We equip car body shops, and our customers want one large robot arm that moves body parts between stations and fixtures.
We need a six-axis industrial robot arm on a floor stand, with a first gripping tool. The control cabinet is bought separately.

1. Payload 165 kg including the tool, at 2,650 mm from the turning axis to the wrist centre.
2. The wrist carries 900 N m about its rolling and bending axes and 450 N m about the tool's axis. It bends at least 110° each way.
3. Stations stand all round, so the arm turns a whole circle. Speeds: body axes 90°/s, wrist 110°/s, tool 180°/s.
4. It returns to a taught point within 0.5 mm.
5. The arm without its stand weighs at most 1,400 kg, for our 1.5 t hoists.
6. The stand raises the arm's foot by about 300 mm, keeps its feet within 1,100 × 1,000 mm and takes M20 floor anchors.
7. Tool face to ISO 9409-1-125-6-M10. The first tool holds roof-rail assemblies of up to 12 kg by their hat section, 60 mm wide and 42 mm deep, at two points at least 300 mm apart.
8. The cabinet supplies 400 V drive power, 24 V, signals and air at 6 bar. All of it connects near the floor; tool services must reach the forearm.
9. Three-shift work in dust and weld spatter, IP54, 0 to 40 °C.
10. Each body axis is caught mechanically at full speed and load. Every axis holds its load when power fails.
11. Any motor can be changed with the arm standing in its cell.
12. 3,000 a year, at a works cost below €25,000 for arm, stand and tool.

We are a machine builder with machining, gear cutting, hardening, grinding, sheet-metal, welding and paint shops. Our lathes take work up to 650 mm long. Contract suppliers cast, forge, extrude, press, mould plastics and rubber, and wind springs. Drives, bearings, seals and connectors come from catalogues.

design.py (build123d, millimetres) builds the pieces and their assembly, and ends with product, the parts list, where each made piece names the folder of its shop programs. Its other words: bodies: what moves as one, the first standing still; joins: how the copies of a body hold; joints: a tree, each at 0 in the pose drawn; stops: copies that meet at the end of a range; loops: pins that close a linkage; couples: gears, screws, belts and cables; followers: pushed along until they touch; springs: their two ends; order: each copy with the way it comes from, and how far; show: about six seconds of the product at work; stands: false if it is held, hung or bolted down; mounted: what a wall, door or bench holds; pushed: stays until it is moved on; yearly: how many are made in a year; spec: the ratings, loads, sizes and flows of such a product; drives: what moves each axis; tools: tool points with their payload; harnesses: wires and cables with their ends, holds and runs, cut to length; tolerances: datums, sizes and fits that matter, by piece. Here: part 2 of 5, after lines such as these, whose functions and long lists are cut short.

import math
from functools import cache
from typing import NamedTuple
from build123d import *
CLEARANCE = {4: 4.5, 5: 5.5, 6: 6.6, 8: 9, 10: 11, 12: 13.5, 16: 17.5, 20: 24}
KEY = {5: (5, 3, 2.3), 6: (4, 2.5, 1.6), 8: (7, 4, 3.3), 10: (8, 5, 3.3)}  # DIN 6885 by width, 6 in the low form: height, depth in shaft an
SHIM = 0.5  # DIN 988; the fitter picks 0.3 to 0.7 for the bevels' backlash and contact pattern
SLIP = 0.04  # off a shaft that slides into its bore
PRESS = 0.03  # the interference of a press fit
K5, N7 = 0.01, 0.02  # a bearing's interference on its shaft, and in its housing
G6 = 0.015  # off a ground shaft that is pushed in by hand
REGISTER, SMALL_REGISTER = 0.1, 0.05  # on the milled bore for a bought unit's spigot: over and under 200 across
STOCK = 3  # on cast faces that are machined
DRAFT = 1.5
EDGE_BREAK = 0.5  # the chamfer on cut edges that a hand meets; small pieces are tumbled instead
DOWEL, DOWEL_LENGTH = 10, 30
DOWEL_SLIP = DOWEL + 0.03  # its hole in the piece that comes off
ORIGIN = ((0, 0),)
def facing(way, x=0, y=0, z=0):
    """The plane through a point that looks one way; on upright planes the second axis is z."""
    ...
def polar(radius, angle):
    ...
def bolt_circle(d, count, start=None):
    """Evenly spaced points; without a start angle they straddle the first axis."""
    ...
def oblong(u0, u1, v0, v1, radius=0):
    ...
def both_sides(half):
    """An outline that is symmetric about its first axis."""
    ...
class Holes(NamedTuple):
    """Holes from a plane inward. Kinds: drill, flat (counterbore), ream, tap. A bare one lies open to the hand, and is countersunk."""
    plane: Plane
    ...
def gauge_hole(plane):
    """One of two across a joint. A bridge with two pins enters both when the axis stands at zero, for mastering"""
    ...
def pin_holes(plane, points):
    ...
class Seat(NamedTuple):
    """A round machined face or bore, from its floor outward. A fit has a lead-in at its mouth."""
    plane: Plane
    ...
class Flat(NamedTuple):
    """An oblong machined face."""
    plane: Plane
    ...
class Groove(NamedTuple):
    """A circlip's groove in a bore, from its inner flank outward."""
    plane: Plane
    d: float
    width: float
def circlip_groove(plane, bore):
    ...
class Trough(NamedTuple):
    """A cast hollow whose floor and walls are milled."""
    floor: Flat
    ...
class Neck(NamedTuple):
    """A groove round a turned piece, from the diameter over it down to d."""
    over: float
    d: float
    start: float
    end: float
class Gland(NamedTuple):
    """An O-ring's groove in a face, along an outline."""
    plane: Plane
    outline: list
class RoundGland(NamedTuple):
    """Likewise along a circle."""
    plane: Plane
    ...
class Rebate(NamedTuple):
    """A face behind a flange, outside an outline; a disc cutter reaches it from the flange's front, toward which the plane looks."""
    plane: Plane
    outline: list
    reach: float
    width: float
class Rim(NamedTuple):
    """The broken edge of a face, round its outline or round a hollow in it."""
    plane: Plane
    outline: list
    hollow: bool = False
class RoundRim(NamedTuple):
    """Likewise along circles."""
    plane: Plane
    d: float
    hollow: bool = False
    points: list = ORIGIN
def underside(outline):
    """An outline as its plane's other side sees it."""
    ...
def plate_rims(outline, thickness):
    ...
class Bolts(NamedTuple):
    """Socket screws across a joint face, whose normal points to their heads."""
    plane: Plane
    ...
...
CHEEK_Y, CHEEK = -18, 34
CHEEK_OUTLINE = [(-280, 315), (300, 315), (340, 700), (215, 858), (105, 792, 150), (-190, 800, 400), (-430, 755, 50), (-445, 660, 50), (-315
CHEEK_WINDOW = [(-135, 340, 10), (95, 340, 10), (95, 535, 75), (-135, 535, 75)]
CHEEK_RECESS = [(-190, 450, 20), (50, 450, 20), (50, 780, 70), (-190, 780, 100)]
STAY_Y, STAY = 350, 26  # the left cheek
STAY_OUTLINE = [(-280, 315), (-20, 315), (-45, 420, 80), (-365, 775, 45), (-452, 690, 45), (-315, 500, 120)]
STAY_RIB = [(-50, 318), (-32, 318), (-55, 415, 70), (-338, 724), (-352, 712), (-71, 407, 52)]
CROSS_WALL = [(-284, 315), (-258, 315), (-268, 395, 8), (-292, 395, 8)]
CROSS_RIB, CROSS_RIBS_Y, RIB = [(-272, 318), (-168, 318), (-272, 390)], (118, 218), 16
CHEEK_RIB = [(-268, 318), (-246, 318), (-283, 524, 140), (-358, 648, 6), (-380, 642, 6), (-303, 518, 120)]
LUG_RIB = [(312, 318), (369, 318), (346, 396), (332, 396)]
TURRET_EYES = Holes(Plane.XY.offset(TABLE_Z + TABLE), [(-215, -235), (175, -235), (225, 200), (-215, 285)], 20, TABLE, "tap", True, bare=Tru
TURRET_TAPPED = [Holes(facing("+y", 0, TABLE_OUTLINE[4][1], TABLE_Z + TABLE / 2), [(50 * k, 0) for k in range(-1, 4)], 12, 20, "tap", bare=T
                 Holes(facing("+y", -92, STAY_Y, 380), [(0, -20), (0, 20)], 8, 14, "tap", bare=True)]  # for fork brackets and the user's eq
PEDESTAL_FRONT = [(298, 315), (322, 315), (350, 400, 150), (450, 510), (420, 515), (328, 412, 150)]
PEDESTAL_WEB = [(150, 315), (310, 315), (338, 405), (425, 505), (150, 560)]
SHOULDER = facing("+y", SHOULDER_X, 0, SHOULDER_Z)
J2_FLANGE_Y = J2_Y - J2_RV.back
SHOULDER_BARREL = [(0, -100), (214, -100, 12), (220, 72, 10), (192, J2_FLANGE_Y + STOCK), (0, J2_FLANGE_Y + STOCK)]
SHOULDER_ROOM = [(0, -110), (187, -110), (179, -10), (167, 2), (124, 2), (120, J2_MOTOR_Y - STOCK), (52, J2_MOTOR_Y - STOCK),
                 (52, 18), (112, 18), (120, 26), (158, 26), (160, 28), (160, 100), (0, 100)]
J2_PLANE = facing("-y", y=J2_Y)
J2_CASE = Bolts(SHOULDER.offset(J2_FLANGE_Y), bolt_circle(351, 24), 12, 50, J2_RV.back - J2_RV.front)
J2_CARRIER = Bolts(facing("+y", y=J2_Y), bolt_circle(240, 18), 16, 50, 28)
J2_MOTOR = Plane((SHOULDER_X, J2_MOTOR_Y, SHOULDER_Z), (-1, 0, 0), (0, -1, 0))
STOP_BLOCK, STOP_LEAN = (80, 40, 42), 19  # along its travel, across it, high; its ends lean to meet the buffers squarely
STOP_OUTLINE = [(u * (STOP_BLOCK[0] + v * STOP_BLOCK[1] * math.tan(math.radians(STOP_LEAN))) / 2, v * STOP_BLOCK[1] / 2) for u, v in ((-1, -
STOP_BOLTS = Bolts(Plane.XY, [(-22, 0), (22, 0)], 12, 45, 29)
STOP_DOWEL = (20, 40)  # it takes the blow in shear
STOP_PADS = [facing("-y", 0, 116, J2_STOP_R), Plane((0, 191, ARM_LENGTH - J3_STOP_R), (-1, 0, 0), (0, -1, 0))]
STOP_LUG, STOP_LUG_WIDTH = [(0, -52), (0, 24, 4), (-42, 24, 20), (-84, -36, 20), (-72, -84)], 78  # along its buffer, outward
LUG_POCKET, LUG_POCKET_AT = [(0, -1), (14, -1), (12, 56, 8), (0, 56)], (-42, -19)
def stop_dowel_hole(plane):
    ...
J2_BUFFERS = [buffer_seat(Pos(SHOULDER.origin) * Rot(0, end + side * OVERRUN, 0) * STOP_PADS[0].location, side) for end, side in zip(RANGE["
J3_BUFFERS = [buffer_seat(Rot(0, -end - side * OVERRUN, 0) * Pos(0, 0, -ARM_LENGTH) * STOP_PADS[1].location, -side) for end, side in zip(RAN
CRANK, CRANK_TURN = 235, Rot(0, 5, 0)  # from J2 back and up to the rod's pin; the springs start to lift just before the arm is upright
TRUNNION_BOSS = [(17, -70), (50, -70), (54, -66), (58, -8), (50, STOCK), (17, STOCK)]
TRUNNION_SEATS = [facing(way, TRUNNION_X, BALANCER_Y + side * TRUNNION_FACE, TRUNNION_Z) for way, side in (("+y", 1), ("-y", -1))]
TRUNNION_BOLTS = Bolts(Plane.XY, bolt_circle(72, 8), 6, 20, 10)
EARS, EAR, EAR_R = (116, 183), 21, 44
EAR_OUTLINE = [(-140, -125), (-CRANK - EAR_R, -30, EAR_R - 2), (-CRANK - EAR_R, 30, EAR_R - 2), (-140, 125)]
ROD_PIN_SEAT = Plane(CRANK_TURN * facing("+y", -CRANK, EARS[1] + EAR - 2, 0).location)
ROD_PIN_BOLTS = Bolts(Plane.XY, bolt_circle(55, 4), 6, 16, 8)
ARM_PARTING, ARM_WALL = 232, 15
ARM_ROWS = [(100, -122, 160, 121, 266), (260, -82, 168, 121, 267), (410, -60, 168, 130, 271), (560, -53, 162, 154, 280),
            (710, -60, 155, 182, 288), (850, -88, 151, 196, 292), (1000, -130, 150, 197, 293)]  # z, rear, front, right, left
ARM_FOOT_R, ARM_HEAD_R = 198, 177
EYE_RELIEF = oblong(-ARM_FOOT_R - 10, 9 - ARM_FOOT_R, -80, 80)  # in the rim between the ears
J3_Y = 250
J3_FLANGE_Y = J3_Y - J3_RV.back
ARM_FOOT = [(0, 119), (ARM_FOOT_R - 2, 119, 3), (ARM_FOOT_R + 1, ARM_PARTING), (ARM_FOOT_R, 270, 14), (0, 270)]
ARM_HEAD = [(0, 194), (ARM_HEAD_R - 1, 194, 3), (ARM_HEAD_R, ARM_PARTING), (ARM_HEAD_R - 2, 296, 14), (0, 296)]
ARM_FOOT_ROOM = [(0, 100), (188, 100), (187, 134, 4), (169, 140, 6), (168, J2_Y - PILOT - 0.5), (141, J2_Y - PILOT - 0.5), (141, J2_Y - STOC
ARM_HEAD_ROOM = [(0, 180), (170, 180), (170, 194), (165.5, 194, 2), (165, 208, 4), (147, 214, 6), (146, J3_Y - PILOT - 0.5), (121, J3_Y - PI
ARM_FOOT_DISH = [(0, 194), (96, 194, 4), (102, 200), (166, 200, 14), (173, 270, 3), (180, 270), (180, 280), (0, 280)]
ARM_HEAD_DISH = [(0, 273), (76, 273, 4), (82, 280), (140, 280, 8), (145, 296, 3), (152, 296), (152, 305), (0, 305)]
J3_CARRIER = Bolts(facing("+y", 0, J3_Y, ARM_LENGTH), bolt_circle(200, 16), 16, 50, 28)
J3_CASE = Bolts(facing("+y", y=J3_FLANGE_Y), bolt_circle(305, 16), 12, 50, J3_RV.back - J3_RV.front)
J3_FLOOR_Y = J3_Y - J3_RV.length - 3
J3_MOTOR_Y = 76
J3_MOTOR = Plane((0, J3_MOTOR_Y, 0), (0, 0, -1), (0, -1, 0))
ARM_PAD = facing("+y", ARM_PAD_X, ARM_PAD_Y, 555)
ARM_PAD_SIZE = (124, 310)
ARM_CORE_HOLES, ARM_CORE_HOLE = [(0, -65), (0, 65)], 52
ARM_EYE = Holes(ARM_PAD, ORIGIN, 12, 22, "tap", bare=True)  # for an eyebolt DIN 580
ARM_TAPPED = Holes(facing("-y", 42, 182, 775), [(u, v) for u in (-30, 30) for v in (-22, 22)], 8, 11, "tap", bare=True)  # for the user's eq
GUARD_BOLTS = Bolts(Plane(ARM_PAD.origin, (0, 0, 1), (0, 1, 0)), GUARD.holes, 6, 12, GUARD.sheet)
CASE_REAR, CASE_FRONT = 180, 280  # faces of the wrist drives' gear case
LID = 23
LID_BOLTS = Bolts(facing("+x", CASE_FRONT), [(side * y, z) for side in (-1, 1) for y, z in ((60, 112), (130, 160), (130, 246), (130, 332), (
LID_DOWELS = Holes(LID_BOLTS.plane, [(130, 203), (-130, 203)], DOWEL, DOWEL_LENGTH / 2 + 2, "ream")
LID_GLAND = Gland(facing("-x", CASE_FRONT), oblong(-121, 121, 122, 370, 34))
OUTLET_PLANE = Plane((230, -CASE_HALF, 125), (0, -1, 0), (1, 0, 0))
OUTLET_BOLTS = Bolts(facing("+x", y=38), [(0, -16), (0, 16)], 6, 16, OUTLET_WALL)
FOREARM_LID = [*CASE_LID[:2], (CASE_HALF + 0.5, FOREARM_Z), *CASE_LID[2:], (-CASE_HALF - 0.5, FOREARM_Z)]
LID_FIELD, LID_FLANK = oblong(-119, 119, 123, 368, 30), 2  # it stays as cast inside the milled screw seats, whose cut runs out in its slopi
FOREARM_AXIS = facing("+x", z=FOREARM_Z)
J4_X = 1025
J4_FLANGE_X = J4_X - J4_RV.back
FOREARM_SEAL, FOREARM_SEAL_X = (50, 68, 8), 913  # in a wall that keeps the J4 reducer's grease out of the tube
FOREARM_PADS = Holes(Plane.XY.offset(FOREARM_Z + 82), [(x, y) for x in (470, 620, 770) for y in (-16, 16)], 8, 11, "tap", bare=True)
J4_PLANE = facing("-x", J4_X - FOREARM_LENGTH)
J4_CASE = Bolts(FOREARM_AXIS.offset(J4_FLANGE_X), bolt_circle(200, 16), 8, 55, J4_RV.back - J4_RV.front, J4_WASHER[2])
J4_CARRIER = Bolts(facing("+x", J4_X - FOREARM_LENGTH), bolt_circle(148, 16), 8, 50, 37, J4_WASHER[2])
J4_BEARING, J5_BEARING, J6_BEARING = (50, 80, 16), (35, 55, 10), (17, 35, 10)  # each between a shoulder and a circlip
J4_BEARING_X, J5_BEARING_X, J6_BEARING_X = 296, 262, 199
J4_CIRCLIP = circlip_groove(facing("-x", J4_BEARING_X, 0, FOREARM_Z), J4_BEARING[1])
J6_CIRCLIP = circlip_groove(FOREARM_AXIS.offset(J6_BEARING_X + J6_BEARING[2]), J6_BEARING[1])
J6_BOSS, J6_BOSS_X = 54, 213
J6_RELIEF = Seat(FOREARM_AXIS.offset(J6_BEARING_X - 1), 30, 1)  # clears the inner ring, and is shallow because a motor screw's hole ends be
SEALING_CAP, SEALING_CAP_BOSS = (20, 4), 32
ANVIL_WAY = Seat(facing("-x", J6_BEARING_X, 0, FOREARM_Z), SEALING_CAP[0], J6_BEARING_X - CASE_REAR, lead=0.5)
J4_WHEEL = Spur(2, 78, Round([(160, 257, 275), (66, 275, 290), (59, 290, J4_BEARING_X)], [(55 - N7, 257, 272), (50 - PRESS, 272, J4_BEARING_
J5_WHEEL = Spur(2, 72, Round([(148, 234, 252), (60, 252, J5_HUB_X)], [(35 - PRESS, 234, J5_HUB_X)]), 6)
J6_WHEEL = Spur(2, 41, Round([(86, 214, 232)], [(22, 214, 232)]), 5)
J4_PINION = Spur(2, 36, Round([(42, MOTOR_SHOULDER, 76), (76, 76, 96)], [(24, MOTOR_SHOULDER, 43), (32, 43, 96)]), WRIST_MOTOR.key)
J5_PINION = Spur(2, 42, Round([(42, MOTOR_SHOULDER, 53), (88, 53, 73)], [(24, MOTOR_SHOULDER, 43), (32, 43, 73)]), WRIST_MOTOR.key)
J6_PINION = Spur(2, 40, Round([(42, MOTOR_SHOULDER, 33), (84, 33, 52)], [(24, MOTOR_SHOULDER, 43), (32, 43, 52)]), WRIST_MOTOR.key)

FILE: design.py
J4_SPLINE, J5_SPLINE, J6_SPLINE = Spline(48), Spline(34), Spline(21)
J4_SHAFT = Round([(50 + K5, 274, 312), (54, 312, 905), (50 - SLIP, 905, 938), (J4_SPLINE.neck, 938, 950), (J4_SPLINE.shaft, 950, 984)], [(41, 274, 984)], 0.9)
J5_SHAFT = Round([(35 + K5, 234, 272), (38, 272, 1062), (J5_SPLINE.neck, 1062, 1074), (J5_SPLINE.shaft, 1074, 1106)], [(27, 234, 1106)], 0.9)
J6_REAR, J6_SHOULDER = J6_BEARING_X + 0.5, J6_BEARING_X + J6_BEARING[2]  # the shaft ends inside the ring, so that its screw bears on the ring alone
J6_SHAFT = Round([(J6_BEARING[0] + K5, J6_REAR, J6_SHOULDER), (22 + PRESS, J6_SHOULDER, 232), (25, 232, 1143), (J6_SPLINE.neck, 1143, 1155), (J6_SPLINE.shaft, 1155, 1179)],
                 [(13, J6_REAR, 1179)], 0.9)  # it runs at 2,835 rpm and would whirl at 3,600
# A collar screw goes in through the anvil's way, and with 15 N m clamps the J6 bearing's inner ring against the shaft's shoulder
J6_SHAFT_TAPPED = Holes(facing("-z", z=J6_REAR), ORIGIN, 14, 13, "tap", fine=1)
COLLAR_SCREW_LENGTH, COLLAR_SCREW_HEAD, COLLAR_SCREW_SOCKET = 12, (19, 3), (6, 7)  # as DIN 908 gives them for M14
J4_KEYS, J5_KEYS, J6_KEYS = (6, 18, (285,)), (6, 18, (245,)), (5, 16, (222,))  # width, length, middles
SHAFT_SEAM, SHAFT_LAP = 600, 15  # each shaft is two lengths that fit the lathe, lapped, TIG-welded flush and straightened
WRIST_MOTOR_Y = 68


def wrist_motor_at(wheel, pinion, side, up):
    centres = wheel.module * (wheel.teeth + pinion.teeth) / 2
    return CASE_REAR, side * WRIST_MOTOR_Y, FOREARM_Z + up * math.sqrt(centres ** 2 - WRIST_MOTOR_Y ** 2)


J4_MOTOR = facing("-x", *wrist_motor_at(J4_WHEEL, J4_PINION, 1, 1))
J5_MOTOR = facing("-x", *wrist_motor_at(J5_WHEEL, J5_PINION, -1, 1))
J6_MOTOR = Plane(wrist_motor_at(J6_WHEEL, J6_PINION, -1, -1), (0, 0, -1), (-1, 0, 0))
WRIST_MOTORS = [J4_MOTOR, J5_MOTOR, J6_MOTOR]

# ---------------------------------------------------------------- wrist, measured from its centre

NECK = FOREARM_LENGTH - J4_X
WRIST_COLLAR = [(0, 176), (87, 176, 4), (89, NECK + PILOT + STOCK), (0, NECK + PILOT + STOCK)]
COLLAR_SLOT, COLLAR_NOTCH = 10, [(90, -3.5), (86, 0.5), (90, 4.5)]  # the slot milled for the screws' seats; a cast notch breaks its edge on the ribs
WRIST_FLUTE = (85.5, 40, 17)  # for the heads of the carrier's screws: middle, length, width
NECK_ROWS = [(0, -52, 62, 51, 30), (60, -52, 62, 51, 36), (115, -53, 62, 51, 46), (150, -58, 62, 52, 50), (185, -65, 65, 64, 63)]  # back from the centre, y from, y to, half height, corner
NECK_ROOM = [(0, 27), (43, 27), (43, 160), (39, 164), (39, 188), (52, 188), (52, 280), (0, 280)]
NECK_TAPPED = Holes(facing("-y", -130, -60), [(-10, 0), (10, 0)], 8, 10, "tap", bare=True)  # for the user's cable holder
BARREL_R, BARREL_RIGHT, BARREL_LEFT = 68, -54, 68
BARREL_BORE = 84
BARREL_ROOM = [(0, -70), (39, -70), (39, -49), (43, -46), (43, 29, 6), (18, 29), (18, 90), (0, 90)]
J5_PLANE = facing("-y", y=BARREL_RIGHT)
J5_CARRIER_R, J5_CARRIER_STEP = 54, 18
J5_CARRIER = Bolts(J5_PLANE, [polar(J5_CARRIER_R, 120 * k + n * J5_CARRIER_STEP) for k in range(3) for n in (-1, 0, 1)], 10, 90, J5_RV.length)
# Six spring pins hold J5's peak of 2,450 N m without the screws' friction, with 7.6 of the 35 kN that shear one
J5_PINS = pin_holes(J5_PLANE, [polar(J5_CARRIER_R, 120 * k + n * J5_CARRIER_STEP) for k in range(3) for n in (-2, 2)])
J5_CASE = Bolts(J5_PLANE.offset(J5_RV.front), [p for k, p in enumerate(bolt_circle(177, 18, 0)) if k % 3], 8, 30, 11)
J5_COVER_BOLTS = Bolts(J5_PLANE.offset(J5_RV.back), bolt_circle(182, 6, 0), 5, 12, 5)
J5_COVER, J5_COVER_HEIGHT, J5_COVER_WALL, J5_COVER_BOSS = 170, 40, 3, 8
J5_COVER_CROWN, J5_COVER_FOOT = J5_COVER_HEIGHT - J5_COVER_WALL, J5_COVER_HEIGHT - J5_COVER_BOSS
J5_COVER_ROOM = [(0, J5_COVER_CROWN), (3.8, J5_COVER_CROWN, 1), (4, J5_COVER_FOOT), (8.5, J5_COVER_FOOT, 1), (9, J5_COVER_CROWN, 1),
                 (78.9, J5_COVER_CROWN, 11), (79.5, 0)]
J5_COVER_BORE = Seat(facing("-z", z=23), J5_RV.spigot + SMALL_REGISTER, 23, 157, 1.5)  # it seals on the reducer's rear spigot
J5_MITRE = Mitre(3, 26, 29, 44)
J6_MITRE = Mitre(2.5, 16, 13, 24)
J5_STUB, J6_STUB = Spline(19), Spline(14)  # of the reducers' input gears
BEVEL_BEARING, BEVEL_BEARINGS_AT = (20, 42, 12), (33, 52)  # back to back over two spacers of one length, clamped by the hub's end screw
BEVEL_HUB = BEVEL_BEARINGS_AT[1] + BEVEL_BEARING[2]
SPACER_ENDS = BEVEL_BEARINGS_AT[0] + BEVEL_BEARING[2], BEVEL_BEARINGS_AT[1]
INNER_SPACER, OUTER_SPACER = [Round([(outside, *SPACER_ENDS)], [(bore, *SPACER_ENDS)], 0.3) for outside, bore in ((26, 20.1), (41.9, 36))]
QUILL_CIRCLIP = circlip_groove(facing("-z", z=BEVEL_BEARINGS_AT[0]), BEVEL_BEARING[1])
J5_BEVEL_SHAFT = Round([(57, J5_MITRE.back, 52 - SHIM), (50, 52 - SHIM, 208)], [(42, J5_MITRE.front, BEVEL_HUB), (36, BEVEL_HUB, 172), (J5_SPLINE.hub, 172, 208)], 0.8)
J5_BEVEL = Round([(40, J5_MITRE.back, 48)], [(J5_STUB.hub, J5_MITRE.front, 48)])
# Bearings (js5) and hub (g6) are push fits, so that the shaft comes out for its shim once the end screw is undone
BEVEL_STUB, BEVEL_END = 15, 88
J6_BEVEL_SHAFT = Round([(25, J6_MITRE.back, BEVEL_BEARINGS_AT[0] - SHIM), (BEVEL_BEARING[0], BEVEL_BEARINGS_AT[0] - SHIM, BEVEL_HUB - 1),
                        (BEVEL_STUB - G6, BEVEL_HUB - 1, BEVEL_END)])
HUB_FLOOR = BEVEL_END + 1
HUB_BOLT = end_bolt(HUB_FLOOR, 5, 16, 2)
HUB_TAPPED = HUB_BOLT.tapped._replace(plane=Plane.XY.offset(BEVEL_END))
J6_BEVEL = Round([(22, J6_MITRE.back, 28)], [(J6_STUB.hub, J6_MITRE.front, 28)])
BEVEL_KEYS = (5, 16, (76,))
BEVEL_SHIM, CARTRIDGE_SHIM, STUB_SHIM = (20, 28, SHIM), (50, 62, SHIM), (15, 21, SHIM)
CARTRIDGE = Round([(81, 52, 162), (84 - SLIP, 162, 185), (108, 185, 195)], [(72, 52, 64), (66, 64, 183), (72, 183, 195)])
CARTRIDGE_BEARING, CARTRIDGE_BEARINGS_AT = (50, 72, 12), (52, 183)
CARTRIDGE_BOLTS = Bolts(Plane.XY.offset(185), bolt_circle(96, 8), 4, 20, 10)
RING_NUT, RING_NUT_AT = (50, 70, 11), 195  # KM10, M50 x 1.5
COUPLING = Round([(30, BEVEL_HUB, 126)], [(BEVEL_STUB, BEVEL_HUB, HUB_FLOOR), (J6_SPLINE.hub, HUB_FLOOR, 126)], 0.9)
COUPLING_RELIEF = Groove(Plane.XY.offset(HUB_FLOOR), 23.5, 10)  # the spline's broach runs out in it, and it holds the end screw's head
SIDE_GEAR = Spur(2, 50, Round([(30, BEVEL_HUB, 98), (104, 98, 110)], [(BEVEL_STUB, BEVEL_HUB, HUB_FLOOR), (21, HUB_FLOOR, 110)]), 5)
SIDE_GEAR_HOLES = Holes(Plane.XY.offset(SIDE_GEAR.face[1]), bolt_circle(60, 4), 14, SIDE_GEAR.face[1] - SIDE_GEAR.face[0], through=True)  # for a puller
LAYSHAFT_X = SIDE_GEAR.module * SIDE_GEAR.teeth
# The fork's left cheek runs on a hollow journal that is put through it into the wrist housing. The bearing floats in the cheek,
# and takes 4.3 kN at the rated 921 N m and 11.5 of its static 20 at the peak, when the side gears close by 0.13 of their 0.25
FORK_SEAL, FORK_SEAL_Y = (85, 100, 9), BARREL_LEFT + 3
FORK_BEARING, FORK_BEARING_Y = (85, 110, 13), 80.5
JOURNAL_RIM = FORK_BEARING_Y + FORK_BEARING[2], 96.5
JOURNAL = Round([(BEVEL_BEARING[1] - G6, BEVEL_HUB + 0.1, BARREL_LEFT), (FORK_SEAL[0] - SLIP, BARREL_LEFT, FORK_BEARING_Y),
                 (FORK_BEARING[0] + K5, FORK_BEARING_Y, JOURNAL_RIM[0]), (92, *JOURNAL_RIM)], [(35, BEVEL_HUB + 0.1, JOURNAL_RIM[1])], 1)
JOURNAL_BOLTS = Bolts(Plane.XY.offset(BARREL_LEFT), bolt_circle(62, 6), 8, 35, 19)
JOURNAL_CUTS = [JOURNAL_BOLTS.sunk(JOURNAL_RIM[1] - BARREL_LEFT - JOURNAL_BOLTS.grip), JOURNAL_BOLTS.clear]
JOURNAL_GLAND = RoundGland(facing("+y", y=BARREL_LEFT), 77)
J6_X = 197
SWING_FRONT = J6_X - J6_RV.back
SWING_RING_R, SWING_SIDE_R = 102, 88
SWING_RIGHT, SWING_LEFT = (BARREL_RIGHT - J5_RV.front, BARREL_RIGHT - 2), (BARREL_LEFT + 2, 114)
SWING_BRIDGE = both_sides([(128.5, -91), (SWING_FRONT - 6, -91)]) + [(65, 0, 29)]
SWING_POCKET = [(LAYSHAFT_X - 23.5, -23.5, 23), (160, -23.5), (160, 23.5), (LAYSHAFT_X - 23.5, 23.5, 23)]


def side_outline(out=0):
    """Round both side gears, so far outside the wall of their room."""
    return both_sides([(-58 - out, -60 - out, 57 + out), (LAYSHAFT_X + 55 + out, -53 - out, 53 + out)])


SIDE_FLOOR = 95
SIDE_COVER = 5
SIDE_COVER_OUTLINE = both_sides([(-78, -82, 76), (LAYSHAFT_X + 72, -70, 68)])
SIDE_COVER_BOLTS = Bolts(Plane((0, SWING_LEFT[1], 0), (1, 0, 0), (0, 1, 0)), both_sides([(-60, -36), (0, -69), (76, -66.5), (LAYSHAFT_X + 51, -43)]), 5, 12, SIDE_COVER)
SIDE_GLAND = Gland(SIDE_COVER_BOLTS.plane, side_outline(4.5))
J6_PLANE = facing("-x", J6_X)
J6_CASE = Bolts(facing("+x", SWING_FRONT), [p for k, p in enumerate(bolt_circle(167, 16, 0)) if k % 4], 8, 35, J6_RV.back - J6_RV.front)
FLANGE_THICK = FLANGE_X - J6_X
TOOL_FLANGE = Round([(160 - SLIP, -PILOT, FLANGE_THICK)], [(J6_RV.hub, -PILOT, 0), (50, 0, FLANGE_THICK - 8), (80, FLANGE_THICK - 8, FLANGE_THICK)], 1)  # ISO 9409-1-125-6-M10
J6_CARRIER = Bolts(Plane.XY, bolt_circle(100, 12), 8, 20, 9)
TOOL_DOWEL = Holes(Plane.XY.offset(FLANGE_THICK), [polar(62.5, 90)], DOWEL, FLANGE_THICK + PILOT, "ream", True)
FLANGE_DOWEL, FLANGE_DOWEL_AT = (8, 16), polar(33, 90)  # it clocks the flange on the reducer

# ---------------------------------------------------------------- handling tool, measured from the flange's face, z up

TOOL_PLATE = 20
TOOL_BOLTS = Bolts(facing("-z"), bolt_circle(125, 6, 0), 10, 35, TOOL_PLATE)
TOOL_PLATE_OUTLINE = oblong(-215, 215, -80, 90, 15)
TOOL_PLATE_RIMS = plate_rims(TOOL_PLATE_OUTLINE, TOOL_PLATE)
CLAMP_X, CLAMP_WIDTH, CLAMP_FOOT = 170, 44, 10
CLAMP_HOLES = [(u, v) for u in (-31, 31) for v in (-60, 10)]
CLAMP_BOLTS = Bolts(Plane.XY, [(x + u, v) for x in (-CLAMP_X, CLAMP_X) for u, v in CLAMP_HOLES], 8, 25, CLAMP_FOOT)
TOOL_PLATE_TOP = Plane.XY.offset(TOOL_PLATE)
TOOL_PILOT = Round([(20 + PRESS, -18, 0), (TOOL_FLANGE.inside[2][0] - SLIP, 0, 7)], chamfer=1)  # for the recess of ISO 9409-1
TOOL_PLATE_HOLES = [Holes(TOOL_PLATE_TOP, TOOL_BOLTS.points, CLEARANCE[10], TOOL_PLATE, through=True),
                    Holes(facing("-z"), TOOL_DOWEL.points, DOWEL_SLIP, TOOL_PLATE, "ream", True, bare=True),
                    Holes(facing("-z"), ORIGIN, round(TOOL_PILOT.outside[0][0]), TOOL_PLATE, "ream", True, bare=True),
                    Holes(facing("-z"), underside(CLAMP_BOLTS.points), CLAMP_BOLTS.m, TOOL_PLATE, "tap", True, bare=True)]

# The work that it carries: a car's roof rail with its pillar and grab hoops
WORK_RAIL = Hat(2, 60, 42, [(-590, 95), (60, 95), (190, 200), (280, 160), (300, 60)], [(-590, 130), (-400, 130), (-250, 75), (300, 60)])
WORK_PILLAR = Hat(2, 60, 42, [(-95, 150), (200, 150), (330, 100), (620, 90)], [(-95, 80), (620, 70)], [(x, -70) for x in (170, 300, 430, 560)], 16)
WORK_X, WORK_Y, WORK_Z = -630, -135, -64
HOOP, HOOP_WALL, HOOP_BEND = 34, 3, 70
HOOP_SPAN, HOOP_LEG = 390, 140
HOOP_X, HOOP_Y = -200, -255

# ---------------------------------------------------------------- machining of the castings

GREASE = dict(d=10, kind="tap", through=True, fine=1)
GREASE_PORTS = [Holes(Plane.XY.offset(362), [(80, 85)], depth=16, **GREASE),
                Holes(facing("-y", SHOULDER_X, 2, SHOULDER_Z), [(0, -142)], depth=24, **GREASE),
                Holes(facing("-y", y=J3_MOTOR_Y), [(-112, 0)], depth=J3_FLOOR_Y - J3_MOTOR_Y, **GREASE),
                Holes(facing("+x", CASE_FRONT + LID + LID_FLANK + 3.4), [(92, 147), (-92, 303)], depth=LID, **GREASE)]  # J1 in; J2 out; J3 out; the gear case in and out
# Inlet and outlet lie on opposite sides of each main reducer, so that new grease drives the old through it and its carrier
ARM_PORTS = [Holes(facing("+y", 0, dish[0][1], z), ORIGIN, depth=dish[0][1] - room[-1][1], **GREASE)
             for z, dish, room in ((0, ARM_FOOT_DISH, ARM_FOOT_ROOM), (ARM_LENGTH, ARM_HEAD_DISH, ARM_HEAD_ROOM))]
BASE_PORT = Holes(facing("+x", 299, 0, 126), ORIGIN, 10, 10, "tap", fine=1)
BASE_GREASE_WAY = [Holes(J1_PLANE, [(J1_OUTLET_R, 0)], GREASE_WAY, BASE_DECK - BASE_PORT.plane.origin.Z + 6),
                   Holes(BASE_PORT.plane, ORIGIN, GREASE_WAY, BASE_PORT.plane.origin.X - J1_OUTLET_R), BASE_PORT]
WRIST_PORTS = [Holes(facing(way, -235, side * 86), ORIGIN, depth=35, **GREASE) for way, side in (("+y", 1), ("-y", -1))]
FOREARM_PORT = Holes(facing("-z", 932, 0, FOREARM_Z - 110), ORIGIN, depth=35, **GREASE)
COVER_PORT = Holes(Plane.XY.offset(J5_COVER_HEIGHT), ORIGIN, depth=J5_COVER_BOSS, **GREASE)
SWING_PORTS = [Holes(facing("-y", 114, -81), ORIGIN, depth=33, **GREASE), Holes(facing("-x", -SWING_SIDE_R, SIDE_FLOOR + 7), ORIGIN, depth=34, **GREASE)]
J2_GAUGE = Rot(0, 70, 0)
GAUGE_HOLES = {"base": [facing("-y", 0, -288.5, 232)],
               "turret": [facing("-y", 0, TABLE_OUTLINE[0][1], TABLE_Z + TABLE / 2), Plane(Pos(SHOULDER.origin) * J2_GAUGE * Pos(0, 40, 219))],
               "arm": [Plane(J2_GAUGE * Pos(0, 155, 197)), facing("-x", -ARM_HEAD_R, 230, ARM_LENGTH)],
               "elbow": [facing("-x", -177, 120)],
               "forearm": [facing("+z", J4_FLANGE_X - 13, 0, FOREARM_Z + J4_RV.od / 2)],
               "wrist": [facing("+z", -240, 0, 88.5), facing("+z", 0, -20, BARREL_R)],
               "swing": [facing("+z", 0, -72, SWING_RING_R), facing("+z", 145, 0, J6_RV.od / 2)],
               "flange": [facing("+y", 0, 80, FLANGE_THICK / 2)]}
GAUGED = {link: [gauge_hole(plane) for plane in planes] for link, planes in GAUGE_HOLES.items()}


def spot_faces(bolts, d, height=STOCK):
    return Seat(bolts.plane.offset(bolts.grip), d, height, points=bolts.points)


def motor_seat(motor, plane, cored):
    return [Seat(plane.offset(-6), motor.spigot + SMALL_REGISTER, 6, cored, 1), motor.bolts(plane).tapped]


BASE_CUTS = [*BASE_PADS,
             Seat(Plane.XY.offset(BASE_RIM_Z), BASE_RIM + 4, STOCK, 524),
             Seat(J1_PLANE, J1_RV.hub + REGISTER, PILOT + 0.5, 144, 1),
             Seat(Plane.XY.offset(BASE_SEAT), BASE_SPOT, 2, points=BASE_BOLTS.points),
             spot_faces(J1_CARRIER, 30),
             Holes(Plane.XY.offset(BASE_SEAT), BASE_BOLTS.points, CLEARANCE[20], BASE_SEAT, through=True),
             Seat(HATCH_PLANE, HATCH_COVER + 4, STOCK, HATCH), HATCH_GLAND, HATCH_BOLTS._replace(plane=HATCH_PLANE).tapped,
             Flat(PANEL_PLANE, -205, 205, -100, 105), PANEL_GLAND, *WELL_DRAINS, *TROUGH_DRAINS, *BASE_GREASE_WAY, J1_PIN,
             J1_CARRIER.clear, PANEL_BOLTS.tapped, Seat(EARTH_BOLT.plane, 34, STOCK), EARTH_BOLT.tapped, clip_bolt(BASE_CLIP).tapped,
             *TROUGHS, STOP_LID_BOLTS._replace(plane=STOP_LID_PLANE).tapped, *BASE_EYES, *GAUGED["base"],
             Holes(facing("-z"), [(x, -y) for x, y in LOCATORS_AT], LOCATOR_HEAD[0], LOCATOR_HEAD[1] + 2, "ream"),
             RoundRim(Plane.XY.offset(BASE_RIM_Z), BASE_RIM - 4), RoundRim(Plane.XY.offset(BASE_RIM_Z), WELL_MOUTH, True),
             RoundRim(Plane.XY.offset(BASE_FOOT), BASE_SPOT, True, BASE_BOLTS.points), Rim(PANEL_PLANE, PANEL_LAND), TROUGH_RIM]
TURRET_CUTS = [Seat(J1_CASE.plane, J1_RV.od + 10, STOCK, 388),
               Seat(J1_CASE.plane.offset(-9), J1_PILOT + REGISTER, 9, 384, 1),
               Seat(facing("-z", z=PIPE_SEAL_Z), PIPE_SEAL[1], 14, 108, 1),
               Flat(J1_MOTOR, -92, 92, -92, 92), *motor_seat(MAIN_MOTOR, J1_MOTOR, 106),
               Seat(J2_CASE.plane, 400, STOCK, 316),
               Seat(SHOULDER.offset(28), J2_RV.spigot + REGISTER, J2_FLANGE_Y - 28, 314, 1),
               Seat(J2_MOTOR, 250, STOCK, 100), *motor_seat(MAIN_MOTOR, J2_MOTOR, 104),
               *[Seat(seat, 112, STOCK) for seat in TRUNNION_SEATS],
               *[Seat(seat.offset(-71), 45, 71, 34, 1) for seat in TRUNNION_SEATS],
               *[TRUNNION_BOLTS._replace(plane=seat).tapped for seat in TRUNNION_SEATS],
               J1_CASE.tapped, J2_CASE.tapped, *GREASE_PORTS[:2], *map(J2_BUFFER.hole, J2_BUFFERS), TURRET_EYES, *TURRET_TAPPED, *GAUGED["turret"],
               CLIP_BAR_BOLTS._replace(plane=CLIP_BAR_PLANE).tapped, *[clip_bolt(plane).tapped for plane in TURRET_CLIPS + CHEEK_CLIPS],
               RoundRim(J1_CASE.plane, J1_RV.od + 4), Rim(J1_MOTOR, J1_MOTOR_PAD)]

ARM_CUTS = [Seat(J2_PLANE, J2_RV.hub + REGISTER, PILOT + 0.5, 168, 1),
            Seat(facing("-y", 0, J3_Y, ARM_LENGTH), J3_RV.hub + REGISTER, PILOT + 0.5, 136, 1),
            Seat(ROD_PIN_SEAT, 70, 2, 30), Seat(ROD_PIN_SEAT.offset(-86.3), 40, 86.3, 30, 1),
            *[Flat(pad, -57, 57, -30, 30) for pad in STOP_PADS], *map(stop_dowel_hole, STOP_PADS), ARM_EYE, ARM_TAPPED, *ARM_PORTS, *GAUGED["arm"],
            Flat(ARM_PAD, -68, 68, -160, 160),
            spot_faces(J2_CARRIER, 30), spot_faces(J3_CARRIER, 30),
            J2_CARRIER.clear, J3_CARRIER.clear, GUARD_BOLTS.tapped, ROD_PIN_BOLTS._replace(plane=ROD_PIN_SEAT).tapped,
            *[STOP_BOLTS._replace(plane=pad).tapped for pad in STOP_PADS], *[clip_bolt(plane).tapped for plane in ARM_CLIPS],
            Rim(ARM_PAD, both_sides([(side * ARM_PAD_SIZE[0] / 2, -ARM_PAD_SIZE[1] / 2, 17) for side in (-1, 1)])), RoundRim(ARM_PAD, ARM_CORE_HOLE, True, ARM_CORE_HOLES),
            *[Rim(pad, oblong(-51, 51, -24, 24, 7)) for pad in STOP_PADS]]
ELBOW_CUTS = [Flat(LID_BOLTS.plane, -150, 150, 92, 400),
              Seat(FOREARM_AXIS.offset(J6_BOSS_X), J6_BOSS + 6, STOCK),
              Seat(FOREARM_AXIS.offset(J6_BEARING_X), J6_BEARING[1] - N7, J6_BOSS_X - J6_BEARING_X, lead=0.5),
              J6_RELIEF, J6_CIRCLIP, LID_BOLTS.tapped, LID_DOWELS,
              Flat(facing("-x", CASE_REAR), -140, 140, 246, 390), Flat(facing("-x", CASE_REAR), -4, 140, 108, 270),
              *[cut for plane in WRIST_MOTORS for cut in motor_seat(WRIST_MOTOR, plane, 100)],
              Seat(facing("-x", CASE_REAR, 0, FOREARM_Z), SEALING_CAP_BOSS + 6, STOCK), ANVIL_WAY,
              Seat(J3_CASE.plane, 344, STOCK, 270),
              Seat(facing("+y", y=J3_FLOOR_Y + 1), J3_RV.spigot + REGISTER, J3_FLANGE_Y - J3_FLOOR_Y - 1, 266, 1), J3_CASE.tapped,
              clip_bolt(ELBOW_CLIPS[2]).tapped,
              Flat(J3_MOTOR, -89, 89, -89, 89), Seat(GREASE_PORTS[2].plane, 30, STOCK, points=GREASE_PORTS[2].points),
              *motor_seat(MAIN_MOTOR, J3_MOTOR, 104), GREASE_PORTS[2],
              OUTLET_BOLTS._replace(plane=Plane(OUTLET_PLANE.location * OUTLET_BOLTS.plane.location)).tapped]
ELBOW_JIG = [*map(J3_BUFFER.hole, J3_BUFFERS), *GAUGED["elbow"], *[clip_bolt(plane).tapped for plane in ELBOW_CLIPS[:2]]]
FOREARM_CUTS = [Flat(facing("-x", CASE_FRONT), -150, 150, 92, 400, 2 * STOCK),
                Seat(facing("-x", J4_BEARING_X + J4_BEARING[2], 0, FOREARM_Z), J4_BEARING[1] - N7, J4_BEARING_X + J4_BEARING[2] - CASE_FRONT, 72, 1), J4_CIRCLIP,
                Holes(facing("-x", CASE_FRONT), LID_BOLTS.points, CLEARANCE[10], LID, through=True),
                Holes(facing("-x", CASE_FRONT), LID_DOWELS.points, DOWEL_SLIP, LID, "ream", True), LID_GLAND,
                Seat(J4_CASE.plane, J4_RV.od + 6, STOCK + 1, 170),
                Seat(J4_CASE.plane.offset(-32), J4_RV.spigot + SMALL_REGISTER, 32, 172, 1), J4_CASE.tapped,
                Seat(FOREARM_AXIS.offset(FOREARM_SEAL_X), FOREARM_SEAL[1], 9, 60, 1), FOREARM_PORT,
                Rebate(facing("-x", CASE_FRONT + LID), LID_FIELD, 30, 8), FOREARM_PADS, *GAUGED["forearm"],
                Holes(facing("-x", CASE_FRONT), [(-y, z) for y, z in GREASE_PORTS[3].points], depth=LID + LID_FLANK + 5, **GREASE),
                Rim(LID_GLAND.plane, FOREARM_LID), RoundRim(J4_CASE.plane, J4_RV.od)]
LID_FRONT_RIMS = [Rim(LID_BOLTS.clear.plane, FOREARM_LID), RoundRim(LID_BOLTS.clear.plane, DOWEL_SLIP, True, LID_DOWELS.points)]
WRIST_CUTS = [Seat(J4_PLANE.offset(PILOT), 184, STOCK, 100), Seat(J4_PLANE, J4_RV.hub + SMALL_REGISTER, PILOT, 100, 0.5),
              Seat(facing("-x", -185), 112, NECK - 185, 76), Seat(facing("-x", -159), 84, 26, 76, 0.5),
              CARTRIDGE_BOLTS._replace(plane=facing("-x", -185)).tapped,
              Holes(J4_PLANE, J4_CARRIER.points, CLEARANCE[8], J4_CARRIER.grip, through=True),
              Rebate(J4_PLANE.offset(-J4_CARRIER.grip), oblong(-66, 66, -66, 66, 65.8), 24, COLLAR_SLOT),
              Seat(J5_PLANE, 2 * BARREL_R + 4, STOCK, 74), Seat(J5_PLANE.offset(-9), BARREL_BORE, 9, 76, 0.5), J5_CARRIER.tapped, J5_PINS,
              Seat(facing("+y", y=BARREL_LEFT), 2 * BARREL_R + 4, STOCK, 32),
              Seat(facing("+y", y=BEVEL_BEARINGS_AT[0]), BEVEL_BEARING[1], BARREL_LEFT - BEVEL_BEARINGS_AT[0], 36, 0.5),
              JOURNAL_GLAND, JOURNAL_BOLTS._replace(plane=JOURNAL_GLAND.plane).tapped,
              *[Seat(port.plane, 20, STOCK) for port in WRIST_PORTS], *WRIST_PORTS, *GAUGED["wrist"],
              RoundRim(J4_PLANE.offset(PILOT), 2 * WRIST_COLLAR[2][0]), RoundRim(J5_PLANE, 2 * BARREL_R)]
COLLAR_RIM = RoundRim(J4_CARRIER.clear.plane, WRIST_COLLAR[1][0] + WRIST_COLLAR[2][0])
SWING_CUTS = [Flat(facing("+y", y=SWING_LEFT[1]), -180, 95, -95, 95),
              Seat(facing("+y", y=FORK_BEARING_Y - 0.5), FORK_BEARING[1], SIDE_FLOOR - FORK_BEARING_Y + 0.5, FORK_SEAL[1] - 2 * STOCK, 1),
              Seat(facing("+y", y=SWING_LEFT[0] - 1), FORK_SEAL[1], FORK_BEARING_Y - SWING_LEFT[0] + 0.5, FORK_SEAL[1] - 2 * STOCK, 0.5),
              Seat(facing("+y", LAYSHAFT_X, BEVEL_BEARINGS_AT[0]), BEVEL_BEARING[1], SIDE_FLOOR - BEVEL_BEARINGS_AT[0], lead=0.5),
              Seat(facing("+y", LAYSHAFT_X, BEVEL_BEARINGS_AT[0] - 7), 36, 7),
              circlip_groove(facing("+y", LAYSHAFT_X, BEVEL_HUB), BEVEL_BEARING[1]), SIDE_COVER_BOLTS.tapped, SIDE_GLAND, *SWING_PORTS,
              Seat(J5_CASE.plane, 2 * SWING_RING_R + 4, STOCK, 150),
              Seat(facing("-y", y=SWING_RIGHT[1] + 1), J5_RV.spigot + SMALL_REGISTER, SWING_RIGHT[1] - SWING_RIGHT[0] + 1, 152, 1), J5_CASE.tapped,
              Seat(J6_CASE.plane, J6_RV.od + 6, 14, 138), Seat(J6_CASE.plane.offset(-31), J6_RV.spigot + SMALL_REGISTER, 31, lead=1), J6_CASE.tapped, *GAUGED["swing"]]
FLANGE_CUTS = [J6_CARRIER.sunk(FLANGE_THICK - J6_CARRIER.grip), J6_CARRIER.clear, TOOL_DOWEL, *GAUGED["flange"],
               Holes(Plane.XY.offset(FLANGE_THICK - 8), [FLANGE_DOWEL_AT], FLANGE_DOWEL[0] + 0.03, FLANGE_THICK - 8, "ream", True),
               Holes(TOOL_DOWEL.plane, TOOL_BOLTS.points, 10, FLANGE_THICK + PILOT, "tap", True)]
STOP_CUTS = [STOP_BOLTS.sunk(STOP_BLOCK[2] - STOP_BOLTS.grip), STOP_BOLTS.clear, stop_dowel_hole(facing("-z"))._replace(d=STOP_DOWEL[0] + 0.03)]
PANEL_HOLES = Holes(Plane.XY.offset(PANEL), PANEL_BOLTS.points, CLEARANCE[6], PANEL, through=True)
PANEL_THREADS = [SOCKET_BOLTS.tapped_through(PANEL), BATTERY_BOLTS.tapped_through(PANEL), AIR_INLET]
PANEL_CUTOUTS = [oblong(x - w / 2 - 0.5, x + w / 2 + 0.5, y - h / 2 - 0.5, y + h / 2 + 0.5, 3)
                 for (x, y), (w, h) in [*[(socket.at, socket.body) for socket in SOCKETS], (BATTERY_AT, (BATTERY_BOX, BATTERY_BOX))]]


# ---------------------------------------------------------------- features

def corners(points):
    """For each corner (u, v) or (u, v, radius) of an outline: where it begins, its arc's middle and centre, and where it ends."""
    found = []
    for before, at, after in zip([points[-1], *points], points, [*points[1:], points[0]]):
        corner, radius = Vector(at[:2]), at[2] if len(at) > 2 else 0
        if not radius:
            found.append((corner, None, None, corner))
            continue
        back, on = (Vector(before[:2]) - corner).normalized(), (Vector(after[:2]) - corner).normalized()
        half, inward = math.radians(back.get_angle(on)) / 2, (back + on).normalized()
        centre = corner + inward * (radius / math.sin(half))
        found.append((corner + back * (radius / math.tan(half)), centre - inward * radius, centre, corner + on * (radius / math.tan(half))))
    return found


def sketch(points, plane=Plane.XY):
    bends = corners(points)
    with BuildSketch(plane) as flat:
        with BuildLine():
            for (start, middle, _, end), following in zip(bends, [*bends[1:], bends[0]]):
                if middle is not None:
                    ThreePointArc(start, middle, end)
                if (following[0] - end).length > 1e-6:
                    Line(end, following[0])
        make_face()
    return flat.sketch


def turned(points, plane=Plane.XY, mode=Mode.ADD):
    """Revolves a profile of (radius, height) about the plane's normal."""
    section = Plane(plane.origin, x_dir=plane.x_dir, z_dir=-plane.y_dir)
    return revolve(sketch(points, section), Axis(plane.origin, plane.z_dir), mode=mode)


def slab(points, plane, thickness, edge=0, far_edge=0, draft=0, mode=Mode.ADD):
    """Extrudes an outline; edge rounds both rims, far_edge only the far one."""
    with BuildPart() as piece:
        extrude(sketch(points, plane), thickness, dir=plane.z_dir, taper=draft)
        ends = piece.faces().filter_by(plane).sort_by(Axis(plane.origin, plane.z_dir))
        if edge or far_edge:
            fillet(ends.edges() if edge else ends[-1].edges(), edge or far_edge)
    return add(piece.part, mode=mode)


def rods(d, start, end, plane=Plane.XY, points=ORIGIN, bore=0, mode=Mode.ADD):
    """Cylinders or tubes along the plane's normal."""
    with BuildSketch(plane.offset(start)) as flat:
        with Locations(*points):
            Circle(d / 2)
            if bore:
                Circle(bore / 2, mode=Mode.SUBTRACT)
    return extrude(flat.sketch, end - start, dir=plane.z_dir, mode=mode)


def bores(d, start, end, plane=Plane.XY, points=ORIGIN, bore=0):
    rods(d, start, end, plane, points, bore, Mode.SUBTRACT)


def edge_wedge(rim):
    """What the chamfer takes off a rim that lies at z = 0."""
    with BuildPart() as wedge:
        if isinstance(rim, RoundRim):
            r, out = rim.d / 2, -EDGE_BREAK if rim.hollow else EDGE_BREAK
            turned([(r - 2 * out, EDGE_BREAK), (r + out, EDGE_BREAK), (r + out, -2 * EDGE_BREAK)])
        else:
            def grown(by, z):
                return offset(sketch(rim.outline, Plane.XY.offset(z)), by, kind=Kind.INTERSECTION, mode=Mode.PRIVATE)

            extrude(grown(2 * EDGE_BREAK, -2 * EDGE_BREAK), 3 * EDGE_BREAK, dir=(0, 0, 1), taper=45 * rim.hollow)
            if rim.hollow:
                mirror(about=Plane.XY.offset(-EDGE_BREAK / 2), mode=Mode.REPLACE)
            else:
                extrude(grown(EDGE_BREAK, -2 * EDGE_BREAK), 4 * EDGE_BREAK, dir=(0, 0, 1), taper=45, mode=Mode.SUBTRACT)
    return wedge.part


def machine(cuts):
    """Cuts faces, seats, grooves, holes and edge breaks."""
    waste, wedges, aside = [], [], {"mode": Mode.PRIVATE}
    for cut in cuts:
        if isinstance(cut, Flat):
            waste.append(slab(oblong(*cut[1:5], 9), cut.plane, cut.height + 0.5, **aside))
        elif isinstance(cut, Trough):
            waste.append(slab(cut.outline, cut.plane, cut.depth + 0.5, **aside))
        elif isinstance(cut, Groove):
            waste.append(rods(cut.d, 0, cut.width, cut.plane, **aside))
        elif isinstance(cut, Neck):
            waste.append(rods(cut.over + 1, cut.start, cut.end, bore=cut.d, **aside))
        elif isinstance(cut, Gland):
            outer, inner = (offset(sketch(cut.outline, cut.plane), side * GLAND_WIDTH / 2, **aside) for side in (1, -1))
            waste.append(extrude(outer - inner, GLAND_DEPTH, dir=-cut.plane.z_dir, **aside))
        elif isinstance(cut, RoundGland):
            waste.append(rods(cut.d + GLAND_WIDTH, -GLAND_DEPTH, 0, cut.plane, bore=cut.d - GLAND_WIDTH, **aside))
        elif isinstance(cut, Rebate):
            kept = sketch(cut.outline, cut.plane)
            waste.append(extrude(offset(kept, cut.reach, **aside) - kept, cut.width, dir=-cut.plane.z_dir, **aside))
        elif isinstance(cut, (Rim, RoundRim)):
            wedges += [cut.plane.location * Pos(*point) * edge_wedge(cut) for point in getattr(cut, "points", ORIGIN)]
        elif isinstance(cut, Seat) and cut.lead:
            r, top = cut.d / 2, cut.height
            waste.append(turned([(0, 0), (r, 0), (r, top - cut.lead), (r + cut.lead + 0.2, top + 0.2), (0, top + 0.2)], cut.plane, **aside))
        elif isinstance(cut, Seat):
            waste.append(rods(cut.d, 0, cut.height + 0.5, cut.plane, cut.points, **aside))
        else:
            waste.append(rods(cut.d, -cut.depth - cut.through, 0.5, cut.plane, cut.points, **aside))
            if cut.kind == "tap" and not cut.through:
                waste.append(rods(cut.d - cut.pitch, -cut.pilot_depth, 0, cut.plane, cut.points, **aside))
            if cut.bare:
                wedges += [cut.plane.location * Pos(*point) * edge_wedge(RoundRim(cut.plane, cut.d, True)) for point in cut.points]
    for solids in filter(None, (waste, wedges)):
        add(solids, mode=Mode.SUBTRACT)


def hub_keyway(width, bore, start, end):
    slab(oblong(0, bore / 2 + KEY[width][2], -width / 2, width / 2), Plane.XY.offset(start), end - start, mode=Mode.SUBTRACT)


def cut_spline(spline, start, end, in_hub):
    """Cuts the gaps of a spline in a bore or round a shaft."""
    flanks = spline.flanks(in_hub)
    with BuildSketch(Plane.XY.offset(start)) as gaps:
        if not in_hub:
            Circle(spline.shaft / 2 + 1)
        with BuildLine():
            for flank, following in zip(flanks, [*flanks[1:], flanks[0]]):
                ThreePointArc(*flank)
                Line(flank[-1], following[0])
        make_face(mode=Mode.ADD if in_hub else Mode.SUBTRACT)
    extrude(gaps.sketch, end - start, dir=(0, 0, 1), mode=Mode.SUBTRACT)


def key_seats(d, keys):
    """The floors of a shaft's keyways, on its +x side."""
    width, _, middles = keys
    return [Plane((d / 2 - KEY[width][1], 0, z), (0, 0, 1), (1, 0, 0)) for z in middles]


def shaft_keys(d, keys, mode):
    """Keyways in a made shaft, or the keys that a bought one comes with."""
    width, length, _ = keys
    with BuildSketch(*key_seats(d, keys)) as slots:
        SlotOverall(length, width)
    extrude(slots.sketch, KEY[width][0], mode=mode)


def turned_piece(shape, cuts=()):
    with BuildPart() as piece:
        turned(shape.profile)
        machine(cuts)
    return piece.part


def plate(outline, thickness, cuts=(), windows=()):
    with BuildPart() as piece:
        slab(outline, Plane.XY, thickness)
        for window in windows:
            slab(window, Plane.XY, thickness, mode=Mode.SUBTRACT)
        machine(cuts)
    return piece.part


def box_tube(w, h, wall, length):
    with BuildPart() as tube:
        with BuildSketch():
            RectangleRounded(w, h, 1.5 * wall)
            RectangleRounded(w - 2 * wall, h - 2 * wall, 0.5 * wall, mode=Mode.SUBTRACT)
        extrude(amount=length)
    return tube.part


def machined(casting, cuts):
    with BuildPart() as piece:
        add(casting)
        machine(cuts)
    return piece.part


# ---------------------------------------------------------------- riser

def make_riser_plate():
    return plate(RISER_OUTLINE, RISER_PLATE, RISER_SEATS + RISER_HOLES + RISER_RIMS + RISER_HOLE_RIMS)


def make_riser_post():
    return box_tube(POST, POST, POST_WALL, POST_LENGTH)


def make_riser_rail():
    return box_tube(RAIL_WIDTH, RAIL, RAIL_WALL, RAIL_LENGTH)


def make_riser_foot():
    return plate(FOOT_OUTLINE, FOOT_PLATE, [FOOT_ANCHOR])


def make_riser_gusset():
    return plate(GUSSET_OUTLINE, GUSSET)


# ---------------------------------------------------------------- base

@cache
def base_skin():
    with BuildPart() as skin:
        sole = Plane.XY.offset(2)
        slab(BASE_FOOT_OUTLINE, sole, BASE_FOOT - 2, far_edge=5, draft=DRAFT)
        slab(BASE_SPINE, sole, BASE_BODY_Z - 2, far_edge=6, draft=DRAFT)
        slab(BASE_BODY, sole, BASE_WING_Z - 2, far_edge=6, draft=DRAFT)
        slab(BASE_WINGS, sole, BASE_WING_Z - 2, far_edge=6, draft=DRAFT)
        turned([(0, 2), (BASE_RIM / 2 + 4, 2), (BASE_RIM / 2 - 2, BASE_RIM_Z + STOCK), (0, BASE_RIM_Z + STOCK)])
        for floor, depth in TROUGHS:
            rough = oblong(floor.u0 + STOCK, floor.u1 - STOCK, floor.v0 + STOCK, floor.v1 - STOCK, 10)
            slab(rough, floor.plane.offset(STOCK), depth + 1, draft=-DRAFT, mode=Mode.SUBTRACT)
        split(bisect_by=PANEL_PLANE.offset(STOCK), keep=Keep.BOTTOM)
    return skin.part


def base_notch(wall=0):
    """The arch in the base's front, or the wall behind it."""
    half, top = BASE_NOTCH[0] / 2 + wall, BASE_NOTCH[1] + wall
    with BuildPart() as notch:
        slab([(-half, -5), (half, -5), (half, top, half - 1), (-half, top, half - 1)], facing("+x", BASE_NOTCH_X - wall), 100)
    return notch.part


@cache
def base_room():
    """The cable room, with a hatch below and a window to the rear, round the tub of the J1 reducer"""
    with BuildPart() as room:
        sole = Plane.XY.offset(-10)
        slab(BASE_SPINE_ROOM, sole, BASE_BODY_Z - BASE_WALL + 10, far_edge=5, draft=DRAFT)
        slab(BASE_ROOM, sole, BASE_WING_Z - BASE_WALL + 10, far_edge=5, draft=DRAFT)
        slab(BASE_WING_ROOM, sole, BASE_WING_Z - BASE_WALL + 10, far_edge=4, draft=DRAFT)
        split(bisect_by=Plane.XY.offset(BASE_FLOOR))
        turned([(0, 0), (HATCH_COVER / 2 + 16, 0), (HATCH_COVER / 2 + 12, HATCH_LEDGE, 8), (0, HATCH_LEDGE)], mode=Mode.SUBTRACT)
        rods(HATCH, 0, HATCH_LEDGE + 1)
        rods(HATCH_COVER + 8, 0, HATCH_PLANE.origin.Z - STOCK)
        for drain in WELL_DRAINS:
            bores(WELL_DRAIN + 24, -50, 0, drain.plane)
        bores(GREASE_WAY + 21, J1_OUTLET_R - BASE_PORT.plane.origin.X - 12, 0, BASE_PORT.plane)
        bores(2.4 * BASE_EYES[0].d, -BASE_EYES[0].pilot_depth - BASE_WALL, 0, *BASE_EYES[0][:2])
        add(base_notch(BASE_WALL), mode=Mode.SUBTRACT)
        under = BASE_DECK - DECK_WALL - 2
        turned([(0, under), (280, under, 20), (282, 200), (0, 200)], mode=Mode.SUBTRACT)
        for angle in BASE_RIBS:
            slab([(195, under + 5), (310, 20), (310, 200), (195, 200)], Plane.XZ.rotated((0, 0, angle)).offset(-6), 12, mode=Mode.SUBTRACT)
        turned([(0, 0), (CLIP_BOSS / 2, 0, 3), (CLIP_BOSS / 2 + 2, -70), (0, -70)], BASE_CLIP, Mode.SUBTRACT)
        turned([(0, STOCK), (13, STOCK), (15, -12), (0, -12)], EARTH_BOLT.plane, Mode.SUBTRACT)
        slab(oblong(-60, 46, -300, 300), TROUGHS[1].plane.offset(-BASE_WALL), 70, mode=Mode.SUBTRACT)
        slab(oblong(40, 74, -300, 300), STOP_LID_PLANE.offset(-34), 50, mode=Mode.SUBTRACT)
        slab(PANEL_WINDOW, PANEL_PLANE.offset(-40), 60)
    return room.part


@cache
def base_casting():
    with BuildPart() as base:
        add(base_skin())
        for pad in BASE_PADS:
            slab(oblong(pad.u0 + 14, pad.u1 - 14, pad.v0 + 14, pad.v1 - 14, 18), pad.plane.offset(-3), 3 + STOCK, draft=5)
        add([base_room(), base_notch()], mode=Mode.SUBTRACT)
        turned(BASE_WELL, mode=Mode.SUBTRACT)
    return base.part


def make_base():
    return machined(base_casting(), BASE_CUTS)


def make_connector_panel():
    return plate(PANEL_OUTLINE, PANEL, [PANEL_HOLES, *PANEL_THREADS, *PANEL_RIMS], PANEL_CUTOUTS)


def make_bottom_cover():
    with BuildPart() as cover:
        rods(HATCH_COVER, 0, HATCH_SHEET)
        machine([HATCH_BOLTS.clear])
    return cover.part


def make_cable_pipe():
    return turned_piece(PIPE, [PIPE_NECK, BOOT_NECK, PIPE_BOLTS.clear])


def make_pipe_boot():
    with BuildPart() as boot:
        turned(BOOT_OUTSIDE + BOOT_INSIDE[::-1])
    return boot.part


def make_stop_shuttle():
    wide, long, _ = SHUTTLE
    return plate(oblong(-wide / 2, wide / 2, -long / 2, long / 2), HORN[2], SHUTTLE_CUTS)


def make_stop_lid():
    return plate(STOP_LID_OUTLINE, STOP_LID, [STOP_LID_BOLTS.clear, STOP_LID_RIM, STOP_SLOT_RIM], [STOP_LID_SLOT])

# ---------------------------------------------------------------- turret

def stop_lug(seat):
    """The cored lug behind a buffer; it reaches from the buffer's left side to the right."""
    side, face = round(seat.x_dir.Y), Plane(seat.origin + (0, BUFFER / 2 - 1, 0), seat.z_dir, (0, -1, 0))
    slab([(u, side * v, *rest) for u, v, *rest in STOP_LUG], face, STOP_LUG_WIDTH)
    turned(LUG_POCKET, Plane(face.location * Pos(LUG_POCKET_AT[0], side * LUG_POCKET_AT[1])), Mode.SUBTRACT)


@cache
def turret_casting():
    with BuildPart() as turret:
        slab(TABLE_OUTLINE, Plane.XY.offset(TABLE_Z), TABLE, edge=6)
        rods(J1_RV.od + 4, TURRET_Z - STOCK, TABLE_Z + 1)
        slab(CHEEK_OUTLINE, facing("-y", y=CHEEK_Y), CHEEK, edge=10)
        slab(CHEEK_WINDOW, facing("-y"), 60, mode=Mode.SUBTRACT)
        slab(CHEEK_RECESS, facing("-y"), -RECESS_Y, far_edge=5, mode=Mode.SUBTRACT)
        slab(STAY_OUTLINE, facing("-y", y=STAY_Y), STAY, edge=8)
        slab(STAY_RIB, facing("-y", y=STAY_Y + 6), RIB, edge=4)
        slab(CROSS_WALL, facing("-y", y=STAY_Y - 12), STAY_Y - CHEEK_Y)
        turned(TURRET_HUB)
        for y in CROSS_RIBS_Y:
            slab(CROSS_RIB, facing("-y", y=y), RIB)
        slab(CHEEK_RIB, facing("-y", y=CHEEK_Y - CHEEK + 4), RIB, far_edge=4)
        slab(J1_LUG, Plane((J1_LUG_X[0], 0, 0), (0, 0, 1), (1, 0, 0)), J1_LUG_X[1] - J1_LUG_X[0], edge=3)
        slab(LUG_RIB, facing("-y", y=RIB), 2 * RIB)
        slab(J1_MOTOR_PAD, J1_MOTOR.offset(-65), 65 + STOCK)
        slab(PEDESTAL_FRONT, facing("-y", y=68), 155, edge=5)
        slab(PEDESTAL_WEB, facing("-y", y=62), 20)
        turned(SHOULDER_BARREL, SHOULDER)
        for seat in J2_BUFFERS:
            stop_lug(seat)
        bores(404, J2_FLANGE_Y + 1, 120, SHOULDER, bore=2 * 188)
        for seat in TRUNNION_SEATS:
            turned(TRUNNION_BOSS, seat)
            bores(34, -80, 10, seat)
        for clip in TURRET_CLIPS:
            turned([(0, 0), (CLIP_BOSS / 2 - 1, 0), (CLIP_BOSS / 2 + 3, TABLE_Z + 15 - clip.origin.Z), (0, TABLE_Z + 15 - clip.origin.Z)], clip)
        turned(SHOULDER_ROOM, SHOULDER, Mode.SUBTRACT)
        turned(TURRET_ROOM, mode=Mode.SUBTRACT)
        turned([(0, -85), (36, -85), (36, -72), (53, -58), (53, 10), (0, 10)], J1_MOTOR, Mode.SUBTRACT)
    return turret.part


def make_turret():
    return machined(turret_casting(), TURRET_CUTS)


def make_stop_block():
    return plate(STOP_OUTLINE, STOP_BLOCK[2], STOP_CUTS)


def make_clip_bar():
    return plate(CLIP_BAR_OUTLINE, CLIP_BAR, [CLIP_BAR_BOLTS.clear, clip_bolt(CLIP_BAR_SEAT).tapped_through(CLIP_BAR)])


# ---------------------------------------------------------------- lower arm

def arm_beam(wall=0):
    """The S-shaped box beam, or the room inside its wall. It is widest at the parting."""
    lean = math.tan(math.radians(DRAFT + 1))
    sections = []
    for z, rear, front, right, left in ARM_ROWS:
        side = [(wall + lean * (ARM_PARTING - right), right + wall, 24 - wall), (wall, ARM_PARTING), (wall + lean * (left - ARM_PARTING), left - wall, 24 - wall)]
        sections.append(sketch([(front - x, *rest) for x, *rest in side] + [(rear + x, *rest) for x, *rest in reversed(side)], Plane.XY.offset(z)))
    with BuildPart() as beam:
        loft(sections)
    return beam.part


@cache
def arm_skin():
    with BuildPart() as skin:
        add(arm_beam())
        turned(ARM_FOOT, facing("+y"))
        turned(ARM_HEAD, facing("+y", z=ARM_LENGTH))
        for y in EARS:
            slab(EAR_OUTLINE, Plane(CRANK_TURN * facing("-y", y=y + EAR).location), EAR, edge=2)
        slab(EYE_RELIEF, facing("-y", y=EARS[1]), EARS[1] - EARS[0] - EAR, mode=Mode.SUBTRACT)
        bores(30, -100, 10, ROD_PIN_SEAT)
        wide, long = ARM_PAD_SIZE
        slab(oblong(-wide / 2 - 3, wide / 2 + 3, -long / 2 - 3, long / 2 + 3, 20), ARM_PAD.offset(-34), 34 + STOCK, draft=5)
        for pad in STOP_PADS:
            slab(oblong(-52, 52, -25, 25, 8), pad.offset(-12), 12 + STOCK, draft=5)
        slab(oblong(-44, 44, -36, 36, 12), ARM_TAPPED.plane.offset(-16), 16, far_edge=2, draft=5)
        for z, profile in ((0, ARM_FOOT_ROOM), (0, ARM_FOOT_DISH), (ARM_LENGTH, ARM_HEAD_ROOM), (ARM_LENGTH, ARM_HEAD_DISH)):
            turned(profile, facing("+y", z=z), Mode.SUBTRACT)
    return skin.part
